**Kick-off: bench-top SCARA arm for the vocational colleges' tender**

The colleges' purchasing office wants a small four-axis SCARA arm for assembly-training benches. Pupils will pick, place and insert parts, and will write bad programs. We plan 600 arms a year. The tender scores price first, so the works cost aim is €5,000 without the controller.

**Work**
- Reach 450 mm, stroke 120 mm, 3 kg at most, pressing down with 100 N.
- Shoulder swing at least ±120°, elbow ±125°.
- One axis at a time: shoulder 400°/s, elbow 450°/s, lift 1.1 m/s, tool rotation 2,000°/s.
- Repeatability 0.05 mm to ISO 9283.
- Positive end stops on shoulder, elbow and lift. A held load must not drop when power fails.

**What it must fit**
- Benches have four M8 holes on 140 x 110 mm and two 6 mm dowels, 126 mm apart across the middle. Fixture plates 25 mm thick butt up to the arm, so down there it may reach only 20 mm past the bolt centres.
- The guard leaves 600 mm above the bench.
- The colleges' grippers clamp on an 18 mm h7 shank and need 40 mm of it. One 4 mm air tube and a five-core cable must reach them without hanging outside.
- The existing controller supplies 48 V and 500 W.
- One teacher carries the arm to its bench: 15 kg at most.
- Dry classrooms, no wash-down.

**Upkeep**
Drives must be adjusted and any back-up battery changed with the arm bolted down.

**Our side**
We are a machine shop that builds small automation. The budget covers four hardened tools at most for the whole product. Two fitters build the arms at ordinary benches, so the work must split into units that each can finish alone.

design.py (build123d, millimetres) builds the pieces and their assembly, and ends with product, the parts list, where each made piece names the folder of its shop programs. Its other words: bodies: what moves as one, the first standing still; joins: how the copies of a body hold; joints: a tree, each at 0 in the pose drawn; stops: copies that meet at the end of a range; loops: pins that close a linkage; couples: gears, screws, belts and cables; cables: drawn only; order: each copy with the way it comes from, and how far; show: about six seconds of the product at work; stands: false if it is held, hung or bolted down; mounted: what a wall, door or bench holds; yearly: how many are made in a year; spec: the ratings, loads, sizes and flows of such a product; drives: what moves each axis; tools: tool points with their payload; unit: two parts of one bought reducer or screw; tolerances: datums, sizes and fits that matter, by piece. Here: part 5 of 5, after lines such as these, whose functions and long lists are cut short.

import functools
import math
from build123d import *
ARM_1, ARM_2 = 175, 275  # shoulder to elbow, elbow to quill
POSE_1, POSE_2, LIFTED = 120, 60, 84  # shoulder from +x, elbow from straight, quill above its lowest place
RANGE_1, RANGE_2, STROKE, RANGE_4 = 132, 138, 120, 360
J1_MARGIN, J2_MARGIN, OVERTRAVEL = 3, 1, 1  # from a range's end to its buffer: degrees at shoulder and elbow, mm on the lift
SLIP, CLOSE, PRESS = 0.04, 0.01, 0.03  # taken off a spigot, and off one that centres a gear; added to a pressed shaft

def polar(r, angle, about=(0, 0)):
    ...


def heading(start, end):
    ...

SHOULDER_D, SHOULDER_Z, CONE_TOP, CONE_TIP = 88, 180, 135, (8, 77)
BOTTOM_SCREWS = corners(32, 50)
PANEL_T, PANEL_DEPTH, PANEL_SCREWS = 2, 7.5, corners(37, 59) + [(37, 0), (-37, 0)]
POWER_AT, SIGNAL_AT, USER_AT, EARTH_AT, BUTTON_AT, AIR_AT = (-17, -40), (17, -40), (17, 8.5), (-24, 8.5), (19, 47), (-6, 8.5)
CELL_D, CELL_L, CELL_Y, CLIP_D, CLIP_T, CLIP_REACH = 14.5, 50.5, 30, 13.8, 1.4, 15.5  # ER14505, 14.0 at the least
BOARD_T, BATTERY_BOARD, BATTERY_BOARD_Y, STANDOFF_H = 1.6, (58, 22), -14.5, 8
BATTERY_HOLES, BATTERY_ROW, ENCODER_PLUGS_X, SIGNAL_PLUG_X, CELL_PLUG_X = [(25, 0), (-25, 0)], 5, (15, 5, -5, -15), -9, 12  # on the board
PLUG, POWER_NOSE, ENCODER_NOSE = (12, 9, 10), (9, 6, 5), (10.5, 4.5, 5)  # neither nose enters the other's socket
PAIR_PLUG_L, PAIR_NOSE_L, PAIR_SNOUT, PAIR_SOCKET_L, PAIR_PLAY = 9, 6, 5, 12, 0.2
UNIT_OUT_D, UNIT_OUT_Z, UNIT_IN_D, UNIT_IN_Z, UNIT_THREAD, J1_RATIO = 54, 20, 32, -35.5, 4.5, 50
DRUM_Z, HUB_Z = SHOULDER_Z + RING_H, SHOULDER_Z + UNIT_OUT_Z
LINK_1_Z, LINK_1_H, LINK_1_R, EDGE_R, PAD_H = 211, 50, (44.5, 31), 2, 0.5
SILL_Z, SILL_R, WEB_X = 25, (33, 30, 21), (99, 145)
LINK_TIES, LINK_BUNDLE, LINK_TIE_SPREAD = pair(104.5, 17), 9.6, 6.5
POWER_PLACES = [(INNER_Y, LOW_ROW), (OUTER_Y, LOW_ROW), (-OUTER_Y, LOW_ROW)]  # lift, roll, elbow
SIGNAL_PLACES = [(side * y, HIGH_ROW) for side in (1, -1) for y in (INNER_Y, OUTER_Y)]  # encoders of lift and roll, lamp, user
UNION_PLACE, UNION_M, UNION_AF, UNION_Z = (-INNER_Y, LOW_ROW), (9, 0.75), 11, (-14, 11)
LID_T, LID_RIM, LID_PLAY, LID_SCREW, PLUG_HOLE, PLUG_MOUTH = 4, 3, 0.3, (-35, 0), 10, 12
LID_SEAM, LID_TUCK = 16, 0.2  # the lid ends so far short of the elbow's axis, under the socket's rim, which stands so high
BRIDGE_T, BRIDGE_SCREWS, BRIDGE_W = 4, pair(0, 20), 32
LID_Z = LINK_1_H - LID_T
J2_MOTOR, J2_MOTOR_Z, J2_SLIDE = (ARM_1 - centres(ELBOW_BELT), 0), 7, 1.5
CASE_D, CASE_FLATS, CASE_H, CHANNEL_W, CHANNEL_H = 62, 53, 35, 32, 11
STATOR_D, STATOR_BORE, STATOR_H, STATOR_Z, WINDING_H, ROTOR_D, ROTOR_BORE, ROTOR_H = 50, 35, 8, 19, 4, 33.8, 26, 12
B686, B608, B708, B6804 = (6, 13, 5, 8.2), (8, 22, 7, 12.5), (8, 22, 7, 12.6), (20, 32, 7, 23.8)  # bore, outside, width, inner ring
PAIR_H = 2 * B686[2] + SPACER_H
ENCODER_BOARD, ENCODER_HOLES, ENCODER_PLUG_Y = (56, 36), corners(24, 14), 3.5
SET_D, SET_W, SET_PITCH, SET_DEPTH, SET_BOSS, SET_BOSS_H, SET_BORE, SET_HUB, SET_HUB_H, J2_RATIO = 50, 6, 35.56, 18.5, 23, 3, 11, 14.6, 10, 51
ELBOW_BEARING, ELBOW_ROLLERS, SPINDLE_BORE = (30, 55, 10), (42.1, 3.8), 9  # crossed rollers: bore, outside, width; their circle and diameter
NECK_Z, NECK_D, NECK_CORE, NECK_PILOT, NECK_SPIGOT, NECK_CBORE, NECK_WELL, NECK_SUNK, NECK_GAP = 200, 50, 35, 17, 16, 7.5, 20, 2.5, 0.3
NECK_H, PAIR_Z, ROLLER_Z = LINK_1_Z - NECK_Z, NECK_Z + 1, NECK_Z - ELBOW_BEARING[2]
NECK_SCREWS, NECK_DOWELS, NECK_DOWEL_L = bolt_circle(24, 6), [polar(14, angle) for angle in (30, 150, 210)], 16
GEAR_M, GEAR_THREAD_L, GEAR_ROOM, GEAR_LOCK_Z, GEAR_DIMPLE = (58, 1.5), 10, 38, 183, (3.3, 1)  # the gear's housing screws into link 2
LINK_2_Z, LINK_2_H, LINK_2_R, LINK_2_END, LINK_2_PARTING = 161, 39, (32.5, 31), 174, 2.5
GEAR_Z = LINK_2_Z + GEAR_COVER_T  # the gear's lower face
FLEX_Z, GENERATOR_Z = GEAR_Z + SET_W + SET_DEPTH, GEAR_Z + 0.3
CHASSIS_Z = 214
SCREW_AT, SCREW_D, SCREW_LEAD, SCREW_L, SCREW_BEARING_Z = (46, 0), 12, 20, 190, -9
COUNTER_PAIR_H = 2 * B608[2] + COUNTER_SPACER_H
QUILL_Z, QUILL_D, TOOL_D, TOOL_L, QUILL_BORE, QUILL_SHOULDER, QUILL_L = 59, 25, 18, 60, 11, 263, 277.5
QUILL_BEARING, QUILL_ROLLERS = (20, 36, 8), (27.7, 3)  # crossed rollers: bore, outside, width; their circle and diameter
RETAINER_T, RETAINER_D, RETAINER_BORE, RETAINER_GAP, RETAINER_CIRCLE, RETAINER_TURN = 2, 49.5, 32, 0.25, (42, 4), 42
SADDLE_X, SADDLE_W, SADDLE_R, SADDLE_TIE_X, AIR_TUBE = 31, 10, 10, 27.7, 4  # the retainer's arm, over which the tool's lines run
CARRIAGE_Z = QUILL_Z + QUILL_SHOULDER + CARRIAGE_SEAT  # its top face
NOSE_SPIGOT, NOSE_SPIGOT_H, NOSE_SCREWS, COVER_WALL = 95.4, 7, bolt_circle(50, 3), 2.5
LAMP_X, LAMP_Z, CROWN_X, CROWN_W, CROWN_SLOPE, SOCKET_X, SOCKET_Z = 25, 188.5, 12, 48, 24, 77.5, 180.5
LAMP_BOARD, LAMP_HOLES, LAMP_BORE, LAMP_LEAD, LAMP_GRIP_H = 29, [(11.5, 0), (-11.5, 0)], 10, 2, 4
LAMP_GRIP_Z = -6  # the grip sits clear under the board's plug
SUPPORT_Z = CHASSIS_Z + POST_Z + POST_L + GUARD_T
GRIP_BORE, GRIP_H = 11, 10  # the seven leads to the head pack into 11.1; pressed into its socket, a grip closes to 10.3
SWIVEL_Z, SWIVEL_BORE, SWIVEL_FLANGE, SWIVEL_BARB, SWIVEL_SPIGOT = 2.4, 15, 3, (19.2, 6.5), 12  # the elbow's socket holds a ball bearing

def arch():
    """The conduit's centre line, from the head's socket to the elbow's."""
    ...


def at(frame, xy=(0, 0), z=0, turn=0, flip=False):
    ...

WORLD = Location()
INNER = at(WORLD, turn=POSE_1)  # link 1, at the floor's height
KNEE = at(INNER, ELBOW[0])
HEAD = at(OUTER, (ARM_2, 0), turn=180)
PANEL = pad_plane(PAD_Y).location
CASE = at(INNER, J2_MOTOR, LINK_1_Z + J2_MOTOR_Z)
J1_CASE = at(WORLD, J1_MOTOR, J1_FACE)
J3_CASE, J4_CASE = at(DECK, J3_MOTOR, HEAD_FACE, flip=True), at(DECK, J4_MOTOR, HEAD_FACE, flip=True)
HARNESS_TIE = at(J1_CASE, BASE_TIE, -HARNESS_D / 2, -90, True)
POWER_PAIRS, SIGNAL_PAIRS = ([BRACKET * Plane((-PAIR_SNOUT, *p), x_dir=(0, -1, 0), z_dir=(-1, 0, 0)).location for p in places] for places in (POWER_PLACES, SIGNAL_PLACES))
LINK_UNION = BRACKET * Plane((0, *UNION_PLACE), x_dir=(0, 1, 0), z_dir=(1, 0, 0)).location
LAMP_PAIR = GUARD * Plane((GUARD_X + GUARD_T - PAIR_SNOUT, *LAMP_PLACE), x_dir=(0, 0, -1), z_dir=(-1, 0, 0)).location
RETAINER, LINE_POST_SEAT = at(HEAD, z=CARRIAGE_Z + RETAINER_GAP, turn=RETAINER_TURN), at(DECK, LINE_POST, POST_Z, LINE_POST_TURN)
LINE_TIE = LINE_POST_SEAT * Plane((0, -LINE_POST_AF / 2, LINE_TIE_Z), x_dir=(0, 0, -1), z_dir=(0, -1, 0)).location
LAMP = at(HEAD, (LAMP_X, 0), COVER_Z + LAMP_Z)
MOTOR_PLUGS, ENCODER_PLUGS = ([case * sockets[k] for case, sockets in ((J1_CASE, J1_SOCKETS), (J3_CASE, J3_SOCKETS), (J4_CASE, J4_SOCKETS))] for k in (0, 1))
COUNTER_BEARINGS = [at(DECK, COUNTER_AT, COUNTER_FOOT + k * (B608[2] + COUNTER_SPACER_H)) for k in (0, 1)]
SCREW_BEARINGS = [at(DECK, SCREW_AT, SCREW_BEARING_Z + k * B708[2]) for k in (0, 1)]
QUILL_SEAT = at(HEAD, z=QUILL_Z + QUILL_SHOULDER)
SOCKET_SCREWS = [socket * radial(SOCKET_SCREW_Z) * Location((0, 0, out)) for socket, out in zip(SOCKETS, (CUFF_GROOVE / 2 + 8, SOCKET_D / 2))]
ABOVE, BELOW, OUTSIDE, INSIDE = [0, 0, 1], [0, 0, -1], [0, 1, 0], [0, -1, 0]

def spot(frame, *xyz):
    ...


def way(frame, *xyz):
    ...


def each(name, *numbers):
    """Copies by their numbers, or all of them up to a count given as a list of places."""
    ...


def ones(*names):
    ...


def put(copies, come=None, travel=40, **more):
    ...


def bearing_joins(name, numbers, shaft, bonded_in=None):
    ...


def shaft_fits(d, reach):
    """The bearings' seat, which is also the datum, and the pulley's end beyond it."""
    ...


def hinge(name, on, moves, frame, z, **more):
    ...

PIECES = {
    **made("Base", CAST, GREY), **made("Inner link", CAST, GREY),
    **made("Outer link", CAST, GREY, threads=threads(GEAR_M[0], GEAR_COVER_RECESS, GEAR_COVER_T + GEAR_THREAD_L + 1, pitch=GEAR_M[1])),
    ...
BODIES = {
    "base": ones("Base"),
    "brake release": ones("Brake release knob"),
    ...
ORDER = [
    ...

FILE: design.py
    # The harness comes as two looms, made and tested with all their plugs; no contact is fitted or released on the robot, and both looms come out again as they went in.
    # The base's loom is wired to the panel. Its slim plugs are drawn up through the shoulder's belt and sleeve one by one, the largest first and the air tube last.
    put("Motor plug", path=[[0, 8, 0], [0, 0, -100]]), put("Encoder plug", path=[[0, 8, 0], [0, 0, -100]]), put("Harness tie", in_place="tied"),
    put("@panel", OUTSIDE, 50), put(each("Panel screw", PANEL_SCREWS), OUTSIDE), put("Bottom plate", BELOW), put(each("Bottom plate screw", BOTTOM_SCREWS), BELOW),
    # The head's loom is plugged in the open head, and its slim sockets are drawn out through the head's socket. Cover, conduit and elbow socket then go over this free end.
    put(each("Motor plug", 2, 3) + each("Encoder plug", 2, 3), path=[[0, 0, 8], [70, 0, 0]]), put("Lamp socket", path=[way(LAMP_PAIR, 0, 0, -7), way(HEAD, 0, -40, 0)]),
    put(["Saddle tie", "Post tie"], in_place="tied"), put("Harness grip", ABOVE), put("@nose", BELOW, 160), put(each("Nose screw", NOSE_SCREWS), BELOW, 120),
    put("Lamp plug", path=[way(LAMP_PAIR, 0, 0, 7), way(HEAD, 0, -40, 0)]),  # on the lamp's own lead, which reaches it while the cover is held above the head
    put("@cover", ABOVE, 190), put(each("Cover screw", 1, 2), OUTSIDE), put("Lid end", ABOVE), put("Elbow socket", ABOVE), put("Harness grip-2", ABOVE), put("@conduit", ABOVE, 160),
    *[put(name, way(place), 20) for name, place in zip(("Conduit screw", "Swivel screw"), SOCKET_SCREWS)],
    *[put(each(f"Link {kind} {half}", places), path=[way(INNER, out, 0, 0), [0, 0, 40]])
      for kind, places in (("power", POWER_PLACES), ("signal", SIGNAL_PLACES)) for half, out in (("socket", 6), ("plug", -7))],
    put(each("Link tie", LINK_TIES), in_place="tied"),
    put("Link lid", turn={"at": spot(INNER, ARM_1 - LID_SEAM - LID_PLAY, 0, LINK_1_Z + LID_Z), "axis": way(INNER, 0, 1, 0), "angle": 1.5}, path=[way(INNER, -4, 0, 0), [0, 0, 40]]),
    put(["Lid screw", "Lid plug"], ABOVE),
]


def cable(d, finish, *legs):
    """A cable through legs (body, frame, points); a point may give its direction after its place."""
    stops = [(body, spot(frame, *p[:3]), p[3:] and way(frame, *p[3:])) for body, frame, points in legs for p in points]
    through = []
    for k, (body, place, given) in enumerate(stops):
        sides = [(Vector(b[1]) - Vector(a[1])).normalized() for a, b in zip(stops[max(k - 1, 0):], stops[max(k - 1, 0) + 1:k + 2])]
        through.append([body, place, [round(v, 3) for v in (Vector(given) if given else sum(sides, Vector())).normalized()]])
    return {"d": d, "finish": finish, "through": through}


def turned(xy, angle):
    return polar(math.hypot(*xy), heading((0, 0), xy) + angle)


def through_base(start, seat_in_bundle):
    """From the connector panel in a loop that lets it be laid aside, round the motor's corner, through the tie under its plate and up the shoulder's sleeve."""
    (x, y), (tie_x, tie_y, tie_z) = turned(seat_in_bundle, POSE_1), spot(HARNESS_TIE, 0, 0, 0)
    layer = 37.5 + x / 2
    slack = [(-102 - y, layer, 36, *BELOW), (-80, layer, 14 - y, 1, 0, 0), (tie_x + y, layer - 1, 52, *ABOVE)]
    return ("base", WORLD, [*start, *slack, (tie_x + y, tie_y, tie_z - x, *INSIDE), (tie_x + tie_y + 1, y, tie_z - x, 1, 0, 0), (x, y, 128, *ABOVE), (x, y, 144, *ABOVE)])


def through_link(seat_in_bundle, lane, seat_in_tie):
    """Along link 1, past the elbow's motor and through a tie on the web, which takes the shoulder's twist off the plugs."""
    (x, y), (tie_y, tie_z), side = seat_in_bundle, seat_in_tie, math.copysign(1, seat_in_tie[0])
    wide = side * (CASE_FLATS / 2 + 3.2)
    return ("link 1", INNER, [(x, y, 216, *ABOVE), (x + 10, y + side * 6, lane - 6.5), (J2_MOTOR[0] - 14, wide, lane, 1, 0, 0), (J2_MOTOR[0] + 13, wide, lane, 1, -0.03 * side, 0),
                              (LINK_TIES[0][0], tie_y, tie_z, 1, 0, 0)])

def in_tie(side, d, angle):
    """The place (y, z) of a lead that lies against a tie in link 1; the angle counts from outboard, upward."""
    out, up = polar((LINK_BUNDLE - d) / 2, angle)
    return side * (LINK_TIES[0][1] + out), LINK_1_Z + SILL_Z + LINK_BUNDLE / 2 + up


def from_panel(d, finish, start, seat_in_bundle, lane, seat_in_tie, *end):
    """A lead of the base's loom."""
    return cable(d, finish, through_base(start, seat_in_bundle), through_link(seat_in_bundle, lane, seat_in_tie), *end)


def to_head(d, finish, start, bend, seat_in_grip, *end):
    """A lead of the head's loom: from the plug bracket up through the grip in the elbow's socket, over the arch and down through the grip in the head's."""
    (x, y), (across, aside), path, points = seat_in_grip, turned(seat_in_grip, POSE_1), arch(), []
    for share in (0.9, 0.75, 0.62, 0.5, 0.38, 0.26, 0.13, 0):
        p, t = path @ share, -(path % share)
        points.append((p.X + across * t.Z, aside, p.Z - across * t.X, *t))
    return cable(d, finish, start, ("link 1", INNER, [bend, (ARM_1 + x, y, LINK_1_Z + LID_Z - BRIDGE_T, *ABOVE), (ARM_1 + x, y, LINK_1_Z + LINK_1_H + SWIVEL_Z, *ABOVE)]),
                 ("link 2", HEAD, [*points, (SOCKET_X - across, aside, SUPPORT_Z + 4, *BELOW)]), *end)


def plug_of(place, body="link 1"):
    return (body, place, [(0, 0, PAIR_PLUG_L, *BELOW)])


def socket_of(place, body="link 1", toward=BELOW):
    return (body, place, [(0, 0, -PAIR_SOCKET_L, *toward)])


def in_grip(d, angle):
    """The place of a lead that lies against the grip's bore."""
    return polar((GRIP_BORE - d) / 2, angle)


def into_plug(plug, body="link 2"):
    return (body, plug, [(0, 0, PLUG[2], *BELOW)])


def behind(xy, deep, dx=0, dy=0, lean=(0, -1, 0)):
    """A terminal on the panel's inside, and the way in which its lead leaves it."""
    return (*spot(PANEL, xy[0] + dx, xy[1] + dy, PANEL_T - deep), *lean)


def from_board(axis):
    start = behind((-ENCODER_PLUGS_X[axis - 1], BATTERY_BOARD_Y + BATTERY_ROW), STANDOFF_H + BOARD_T + 4.3)
    return [start, (start[0] - 4, 35.5, start[2] - 10, -0.5, 0, -1)]


def from_power(dx, dy):
    """From a group of the power socket's pins."""
    return [behind(POWER_AT, 14, dx, dy, (-0.8, -0.7, 0.4)), (-84, 36.5, 55 + dy, -1, 0, 0)]


def into_quill(d, aside):
    """Behind the post to the tie on the line post, in a hanging loop that rolls with the stroke, over the carriage's saddle and down the quill, along which the roll twists it."""
    r, top = d / 2, RETAINER_T + d / 2
    fixed, moving = Vector(spot(HEAD.inverse() * LINE_TIE, 0, -aside, r)), Vector(spot(HEAD.inverse() * RETAINER, SADDLE_X + SADDLE_R + r, aside, RETAINER_T - SADDLE_R))
    across, level = Vector(moving.X - fixed.X, moving.Y - fixed.Y), moving.Z - (LIFTED + OVERTRAVEL) / 2
    return [("link 2", HEAD, [(71, 16, 363 - aside), (64, 34, 359.5 - aside), (44, 39, 348 - aside, -1, 0.1, -0.3), (14, 39, 337 - aside, -1, -0.2, -0.4), (*fixed, *BELOW),
                              (fixed.X, fixed.Y, level, *BELOW), (fixed.X + across.X / 2, fixed.Y + across.Y / 2, level - across.length / 2, *across)]),
            ("carriage", RETAINER, [(SADDLE_X + SADDLE_R + r, aside, RETAINER_T - SADDLE_R, *ABOVE), (SADDLE_X, aside, top, -1, 0, 0), (SADDLE_R + r, aside, top, -1, 0, 0), (0, aside, RETAINER_T - SADDLE_R, *BELOW)]),
            ("quill", at(HEAD, turn=RETAINER_TURN), [(0, aside, QUILL_Z + 120, *BELOW), (0, aside, QUILL_Z, *BELOW)])]


BUNDLE = 5.2  # the eight outer leads lie on this radius round the lift's power cable
ORANGE, GREEN, BLACK = "orange rubber", "green rubber", "black rubber"
# Supply: the drives, their fuses and current limits, the brake's output and the two-channel stop circuit are in the controller, which is left out;
# the stop ramps the axes down, then cuts the 48 V and the brake's switched 24 V. Without power a relay lays each motor on braking resistors of 4.7 ohms a phase, so that no axis coasts:
# from full speed the shoulder's then passes 3.7 A and brakes with 30 N m, less than its gear's peak. The power socket uses 18 of its 19 pins:
#   12 phases at 48 V, rated (peak): shoulder 3 A (8), 0.75 mm2, on the large pins; elbow 2.2 A (7.5), lift 2.8 A (7) and roll 2.4 A (4.8), 0.34 mm2; 1 earth, to the panel's stud.
#   24 V, from a plug-in supply beside the controller: 2 for the lift's brake, 0.3 A, in the lift's cable; 1 that stays live, which the release button joins to the brake's plus; 2 for the lamp, 15 mA.
# Signal socket: 5 V 0.5 A, from a second plug-in supply, and four RS-485 pairs to the battery board, which adds the cell's 3.6 V through a diode and 100 ohms, and feeds one cable to each motor's encoder.
# User socket, 5 cores, 30 V 1 A, and one air tube 4 x 2.5, 6 bar: through the quill to the tool, whose own fittings take their ends.
CABLES = [
    # the base's loom
    cable(6, ORANGE, ("base", WORLD, [behind(POWER_AT, 14, -3, 1, (-0.8, -0.6, 0.2)), (-79, 38, 50, -1, 0, 0), (-98, 38, 31, *BELOW), (-79, 38, 12, 1, 0, 0), (-53, 39, 27, 0.6, 0.2, 0.8)]),
          into_plug(MOTOR_PLUGS[0], "base")),
    cable(3, GREEN, ("base", WORLD, [*from_board(1), (-82, 33, 40, *BELOW), (-66, 33, 24, 1, 0, 0)]), into_plug(ENCODER_PLUGS[0], "base")),
    from_panel(4, ORANGE, from_power(-4, -3), polar(BUNDLE, -45), 242.7, in_tie(-1, 4, -50), plug_of(POWER_PAIRS[2])),
    from_panel(3, GREEN, from_board(2), polar(BUNDLE, -90), 246.3, in_tie(-1, 3, 20), ("link 1", INNER, [(114, -11, 244.5, 0, 0.9, 0.4)]),
               ("link 1", CASE, [(CASE_D / 2 + 8, -ENCODER_PLUG_Y, 32.8, -1, 0, 0), (ENCODER_BOARD[0] / 2 - 0.5, -ENCODER_PLUG_Y, 32.8, -1, 0, 0)])),
    from_panel(5, ORANGE, from_power(-3, 2), (0, 0), 243.3, in_tie(1, 5, -160), plug_of(POWER_PAIRS[0])),
    from_panel(3, GREEN, from_board(3), polar(BUNDLE, 135), 251, in_tie(1, 3, 110), plug_of(SIGNAL_PAIRS[0])),
    from_panel(4, ORANGE, from_power(2, 3), polar(BUNDLE, 45), 238.6, in_tie(1, 4, -35), plug_of(POWER_PAIRS[1])),
    from_panel(3, GREEN, from_board(4), polar(BUNDLE, 90), 247.6, in_tie(1, 3, 50), plug_of(SIGNAL_PAIRS[1])),
    from_panel(3, BLACK, from_power(2, -2), polar(BUNDLE, -135), 249.5, in_tie(-1, 3, 140), plug_of(SIGNAL_PAIRS[2])),
    from_panel(3, "grey rubber", [behind(USER_AT, 14), (-100, 35, 84, -0.2, 0, -1)], polar(BUNDLE, 180), 252.7, in_tie(-1, 3, 80), plug_of(SIGNAL_PAIRS[3])),
    from_panel(AIR_TUBE, "blue plastic", [behind(AIR_AT, 16, lean=(-0.3, -1, -0.3)), (-84, 33, 83, -0.7, 0, -1)], polar(BUNDLE, 0), 238.6, in_tie(-1, AIR_TUBE, -150),
               ("link 1", LINK_UNION, [(0, 0, UNION_Z[0], *ABOVE)])),
    # the elbow motor's own three leads
    *[cable(1.3, ORANGE, ("link 1", POWER_PAIRS[2], [(0, up, -PAIR_SOCKET_L, *BELOW)]), ("link 1", INNER, [(154, -11, 239.5 + up, -0.1, 0.8, -0.3), (142, 0, 244 + up, -0.9, 0, 0.3)]),
            ("link 1", CASE, [(CASE_D / 2, 6 + up, 29.3, -1, 0, 0), (STATOR_D / 2 - 2.5, 6 + up, 29.3, -1, 0, 0)])) for up in (-1.4, 0, 1.4)],
    # the head's loom
    to_head(5, ORANGE, socket_of(POWER_PAIRS[0]), (162, 6, 238, 0.8, -0.4, -0.1), in_grip(5, 5), into_plug(MOTOR_PLUGS[1])),
    to_head(3, GREEN, socket_of(SIGNAL_PAIRS[0]), (164, 4, 242, 0.9, -0.4, 0), polar(1.2, 175), into_plug(ENCODER_PLUGS[1])),
    to_head(4, ORANGE, socket_of(POWER_PAIRS[1]), (164, 14, 238, 0.9, -0.5, 0), in_grip(4, 85), into_plug(MOTOR_PLUGS[2])),
    to_head(3, GREEN, socket_of(SIGNAL_PAIRS[1]), (164, 10, 242, 0.8, -0.6, 0), in_grip(3, 139), into_plug(ENCODER_PLUGS[2])),
    to_head(3, BLACK, socket_of(SIGNAL_PAIRS[2]), (161, -4, 243, 0.9, 0.5, -0.1), in_grip(3, 185), ("link 2", HEAD, [(82, -24, 359, 0.3, -0.7, -0.6)]), socket_of(LAMP_PAIR, "link 2", ABOVE)),
    to_head(3, "grey rubber", socket_of(SIGNAL_PAIRS[3]), (164, -10, 243, 1, 1, 0), in_grip(3, -129), *into_quill(3, -2)),
    to_head(AIR_TUBE, "blue plastic", ("link 1", LINK_UNION, [(0, 0, UNION_Z[1], *ABOVE)]), (164, -7, 240, 1, 0.3, 0), in_grip(AIR_TUBE, -75), *into_quill(AIR_TUBE, 1.6)),
    # the lamp's own lead, whose loop lets the cover be lifted off the head
    cable(LAMP_LEAD, BLACK, ("link 2", LAMP, [(0, 0, 0.8, *BELOW), (0, 0, LAMP_GRIP_Z, *BELOW), (0, -6.5, -10.5, *INSIDE)]),
          ("link 2", HEAD, [(LAMP_X, -28, 372, 0, -0.2, -1), (18, -36, 335, -0.1, 0, -1), (17, -38, 272, *BELOW), (26, -38, 263, 1, 0, 0), (35, -38, 272, *ABOVE), (36, -37, 332, *ABOVE)]),
          plug_of(LAMP_PAIR, "link 2")),
    # on the panel
    cable(4, GREEN, ("base", WORLD, [behind(SIGNAL_AT, 14, lean=(0, -1, -0.1)), (-93, 33, 56, 0.3, 0, 1), behind((-SIGNAL_PLUG_X, BATTERY_BOARD_Y - BATTERY_ROW), STANDOFF_H + BOARD_T + 4.3, lean=(0.2, 1, 0))])),
    cable(2, BLACK, ("base", WORLD, [behind(BUTTON_AT, 33), (-105, 20, 133), (-109, 35, 126, 0, 1, -0.5), (-109, 44, 113, *BELOW), (-108, 39, 78), (-104, 40, 42), (-92, 41, 32, 1, 0, 0), (-72, 39, 36),
                                     behind(POWER_AT, 14, 5, -5, (0.4, 1, 0.3))])),
    cable(2.5, "#9ccf1e rubber", ("base", WORLD, [behind(EARTH_AT, 8, -2, lean=(0.6, -0.5, -1)), (-48, 40, 76, *BELOW), (-52, 37, 57), behind(POWER_AT, 14, -6, lean=(-0.4, 1, -0.5))])),
    cable(1.2, "red rubber", ("base", WORLD, [behind((CELL_L / 2, CELL_Y), PANEL_T + CLIP_T + CLIP_D / 2, lean=(-1, 0, 0)), (-109, 47, 108, *BELOW), (-108, 40, 88), (-96, 36, 63), (-74, 35, 62, 1, 0, 0),
                                              behind((1 - CELL_PLUG_X, BATTERY_BOARD_Y - BATTERY_ROW), STANDOFF_H + BOARD_T + 6, lean=OUTSIDE)])),
    cable(1.2, BLACK, ("base", WORLD, [behind((-CELL_L / 2, CELL_Y), PANEL_T + CLIP_T + CLIP_D / 2, lean=(1, 0, 0)), (-49, 52, 108, *BELOW), (-49, 44, 88), (-56, 37, 68),
                                       behind((-1 - CELL_PLUG_X, BATTERY_BOARD_Y - BATTERY_ROW), STANDOFF_H + BOARD_T + 6, lean=OUTSIDE)])),
]

product = {
    "name": "Four-axis SCARA robot arm",
    "yearly": 600,
    "pieces": PIECES,
    "bodies": BODIES,
    "joins": [
        *[[copy, "Connector panel-1", "press"] for copy in each("Panel stud", 1, 2) + each("Board standoff", 1, 2)],
        *[[f"{plug} plug-{k}", f"{name} motor-1", "snap"] for plug in ("Motor", "Encoder") for k, name in enumerate(("Shoulder", "Lift", "Roll"), 1)],
        *[join for kind, places in (("power", POWER_PLACES), ("signal", SIGNAL_PLACES)) for plug, socket in zip(each(f"Link {kind} plug", places), each(f"Link {kind} socket", places))
          for join in ([plug, socket, "snap"], [socket, "Plug bracket-1", "snap"])],
        [*ones("Lamp plug", "Lamp socket"), "snap"], [*ones("Lamp socket", "Cable guard"), "snap"], [*ones("Lamp grip", "Lamp base"), "press"],
        *[[copy, f"{into}-1", "press"] for name, into in (("Collar dowel", "Head collar"), ("Hub dowel", "Shoulder hub"), ("Drum pin", "Base")) for copy in each(name, 1, 2)],
        *[[copy, "Elbow neck-1", "press"] for copy in each("Neck dowel", NECK_DOWELS)], [*ones("Stop ring", "Outer link"), "glue"],
        [*ones("Encoder cell", "Cell clip"), "clamp"], [*ones("Cable sleeve", "Shoulder hub"), "snap"], [*ones("Harness grip", "Head socket"), "press"], ["Harness grip-2", "Elbow socket-1", "press"],
        *[[copy, "Shoulder drum-1", "glue"] for copy in each("Shoulder buffer", 1, 2)], *[[copy, "Stop ring-1", "glue"] for copy in each("Elbow buffer", 1, 2)],
        ["Harness tie-1", "Shoulder motor plate-1", "tie"], *[[copy, "Inner link-1", "tie"] for copy in each("Link tie", LINK_TIES)],
        [*ones("Saddle tie", "Bearing retainer"), "tie"], [*ones("Post tie", "Line post"), "tie"],
        [*ones("Wave generator", "Elbow shaft"), "glue"], [*ones("Small counter pulley", "Countershaft"), "glue"],  # retaining compound, besides their set screws
        [*ones("Elbow stator", "Elbow motor housing"), "glue"], [*ones("Elbow rotor", "Rotor cup"), "glue"], [*ones("Rotor shaft", "Rotor cup"), "press"], [*ones("Encoder magnet", "Rotor shaft"), "glue"],
        [*ones("Quill buffer", "Stop sleeve"), "glue"], ["Quill buffer-2", "Quill pulley-1", "glue"], [*ones("Lamp cap", "Lamp base"), "glue"],
        [*ones("Quill circlip", "Quill"), "snap"], [*ones("Lid plug", "Link lid"), "snap"], [*ones("Conduit", "Conduit swivel"), "snap"], [*ones("Swivel bearing inner", "Conduit swivel"), "glue"],
        *bearing_joins("Elbow bearing", (1, 2), "Rotor shaft", "Elbow motor housing"), *bearing_joins("Elbow bearing", (3, 4), "Elbow shaft"),
        *bearing_joins("Counter bearing", (1, 2), "Countershaft", "Counter housing"),
    ],
    # Link 2 and the head pass over the base's top in every pose of shoulder and elbow. The controller keeps the lowered tool end off the bench and the foot's corners;
    # the last 25 mm of the stroke lie below the foot, and are used beside a riser or a bench's edge.
    "joints": [
        hinge("shoulder", "base", "link 1", WORLD, HUB_Z, range=[-RANGE_1 - POSE_1, RANGE_1 - POSE_1]),
        hinge("elbow", "link 1", "link 2", KNEE, ROLLER_Z + ELBOW_BEARING[2] / 2, range=[-RANGE_2 - POSE_2, RANGE_2 - POSE_2]),
        hinge("roll", "link 2", "spline nut", HEAD, CHASSIS_Z, range=[-RANGE_4, RANGE_4]),
        {"name": "lift", "type": "slide", "on": "spline nut", "moves": "quill", "at": spot(HEAD, 0, 0, CHASSIS_Z), "axis": ABOVE, "range": [-LIFTED, STROKE - LIFTED]},
        {"name": "carriage", "type": "slide", "on": "link 2", "moves": "carriage", "at": spot(HEAD, *SCREW_AT, CARRIAGE_Z), "axis": ABOVE, "range": [-LIFTED, STROKE - LIFTED]},
        {"name": "brake release", "type": "slide", "on": "base", "moves": "brake release", "at": spot(PANEL, *BUTTON_AT, PANEL_T + 2), "axis": INSIDE, "range": [0, 2.5]},
        hinge("shoulder input", "base", "shoulder input", WORLD, SHOULDER_Z), hinge("shoulder motor", "base", "shoulder motor", J1_CASE, 0),
        hinge("elbow input", "link 1", "elbow input", KNEE, PAIR_Z + PAIR_H / 2), hinge("elbow rotor", "link 1", "elbow rotor", CASE, STATOR_Z),
        hinge("ball screw", "link 2", "ball screw", SCREW_BEARINGS[1], 0), hinge("lift motor", "link 2", "lift motor", J3_CASE, 0),
        hinge("countershaft", "link 2", "countershaft", COUNTER_BEARINGS[1], 0), hinge("roll motor", "link 2", "roll motor", J4_CASE, 0),
    ],
    # Zeros: shoulder and elbow by their zero pins, the lift by a gauge block between stop collar and nose, the roll by the quill's flat.
    "stops": [{"joint": "lift", "at": STROKE - LIFTED + OVERTRAVEL, "between": ones("Stop collar", "Quill buffer")},
              {"joint": "lift", "at": -LIFTED - OVERTRAVEL, "between": ["Carriage-1", "Quill buffer-2"]}],
    "loops": [{"between": ["quill", "carriage"], "at": spot(QUILL_SEAT, 0, 0, QUILL_BEARING[2] / 2), "axis": ABOVE}],
    "couples": [
        {"follows": "shoulder input", "drive": "shoulder", "ratio": -J1_RATIO, "between": ones("Shoulder reducer input", "Shoulder reducer output"), "unit": True},
        {"follows": "shoulder motor", "drive": "shoulder input", "between": ones("Shoulder motor pulley", "Shoulder pulley"), "belt": "Shoulder belt-1"},
        {"follows": "elbow input", "drive": "elbow", "ratio": J2_RATIO, "between": ones("Wave generator", "Circular spline"), "unit": True},
        {"follows": "elbow rotor", "drive": "elbow input", "between": ones("Elbow motor pulley", "Elbow pulley"), "belt": "Elbow belt-1"},
        {"follows": "ball screw", "drive": "carriage", "ratio": -360 / SCREW_LEAD, "between": ones("Ball screw", "Ball nut"), "unit": True},
        {"follows": "lift motor", "drive": "ball screw", "between": ones("Lift motor pulley", "Screw pulley"), "belt": "Lift belt-1"},
        {"follows": "countershaft", "drive": "roll", "between": ones("Small counter pulley", "Quill pulley"), "belt": "Second roll belt-1"},
        {"follows": "roll motor", "drive": "countershaft", "between": ones("Roll motor pulley", "Large counter pulley"), "belt": "First roll belt-1"},
    ],
    # The speeds are those of one axis alone. The controller limits shoulder and elbow to their reducers' ratings, and so slows a move of both, or one with the greatest load;
    # it limits the roll to its belts' rating, and near the end of each range it holds the speed to what that axis's buffer takes.
    "drives": [
        {"joint": "shoulder", "by": ones("Shoulder motor", "Shoulder motor shaft"), "rated": 16, "peak": 34, "speed": 400},
        {"joint": "elbow", "by": ones("Elbow stator", "Elbow rotor"), "rated": 5.4, "peak": 18, "speed": 450},
        {"joint": "lift", "by": ones("Lift motor", "Lift motor shaft"), "rated": 100, "peak": 250, "speed": 1100, "brake": True},
        {"joint": "roll", "by": ones("Roll motor", "Roll motor shaft"), "rated": 2, "peak": 4, "speed": 2000},
    ],
    "tools": [{"on": "Quill-1", "at": spot(HEAD, 0, 0, QUILL_Z), "payload_kg": 3}],
    "cables": CABLES,
    "order": ORDER,
    "show": [
        {"move": {"lift": -50}, "seconds": 0.6},
        {"move": {"lift": 30}, "seconds": 0.6},
        {"move": {"shoulder": -140, "elbow": -120, "roll": 180}, "seconds": 1.6},
        {"move": {"lift": -50}, "seconds": 0.6},
        {"move": {"lift": 30}, "seconds": 0.6},
        {"move": {"shoulder": 0, "elbow": 0, "roll": 0}, "seconds": 1.6},
        {"move": {"lift": 0}, "seconds": 0.4},
    ],
    "tolerances": {  # the pressed bearings' seats, and what centres the elbow's gear
        "Rotor shaft": shaft_fits(B686[0], -PAIR_H), "Elbow shaft": shaft_fits(B686[0], PAIR_H), "Countershaft": shaft_fits(B608[0], COUNTER_PAIR_H),
        "Outer link": {"general": "ISO 2768-mK", "features": [{"at": [ELBOW_BEARING[1] / 2, 0, LINK_2_H - 5], "size": "H6"}]},
        "Gear housing": {"general": "ISO 2768-mK", "datums": [[ELBOW_BEARING[1] / 2 - 2, 0, ROLLER_Z - GEAR_Z], [(ELBOW_BEARING[1] - CLOSE) / 2, 0, GEAR_LOCK_Z - GEAR_Z]],
                         "features": [{"at": [(ELBOW_BEARING[1] - CLOSE) / 2, 0, GEAR_LOCK_Z - GEAR_Z], "size": "h6"}, {"at": [SET_D / 2, 0, SET_W / 2], "size": "H6", "position": 0.02}]},
        "Elbow spindle": {"general": "ISO 2768-mK", "datums": [[0, NECK_CORE / 2 - 1, ROLLER_Z - FLEX_Z], [0, (ELBOW_BEARING[0] - CLOSE) / 2, 7]],
                          "features": [{"at": [0, (ELBOW_BEARING[0] - CLOSE) / 2, 7], "size": "h6"}, {"at": [0, (SET_BORE - CLOSE) / 2, -1], "size": "h6", "position": 0.02}]},
        "Elbow neck": {"general": "ISO 2768-mK", "datums": [[0, NECK_CORE / 2 - 2, 0], [(NECK_PILOT - CLOSE) / 2, 0, -1]],
                       "features": [{"at": [(NECK_PILOT - CLOSE) / 2, 0, -1], "size": "h6"}, {"at": [(B686[1] + CLOSE) / 2, 0, PAIR_H / 2], "position": 0.02}]},
    },
    "stands": False,
    "mounted": ["Base-1"],
    "spec": {
        "grams": 13000,
        "volts": 48,
        "watts": 500,
        "loads": [{"on": "Quill-1", "newtons": newtons, "way": toward, "at": spot(HEAD, 0, 0, QUILL_Z)} for newtons, toward in ((30, BELOW), (100, ABOVE))],  # payload, pressing in
    },
}
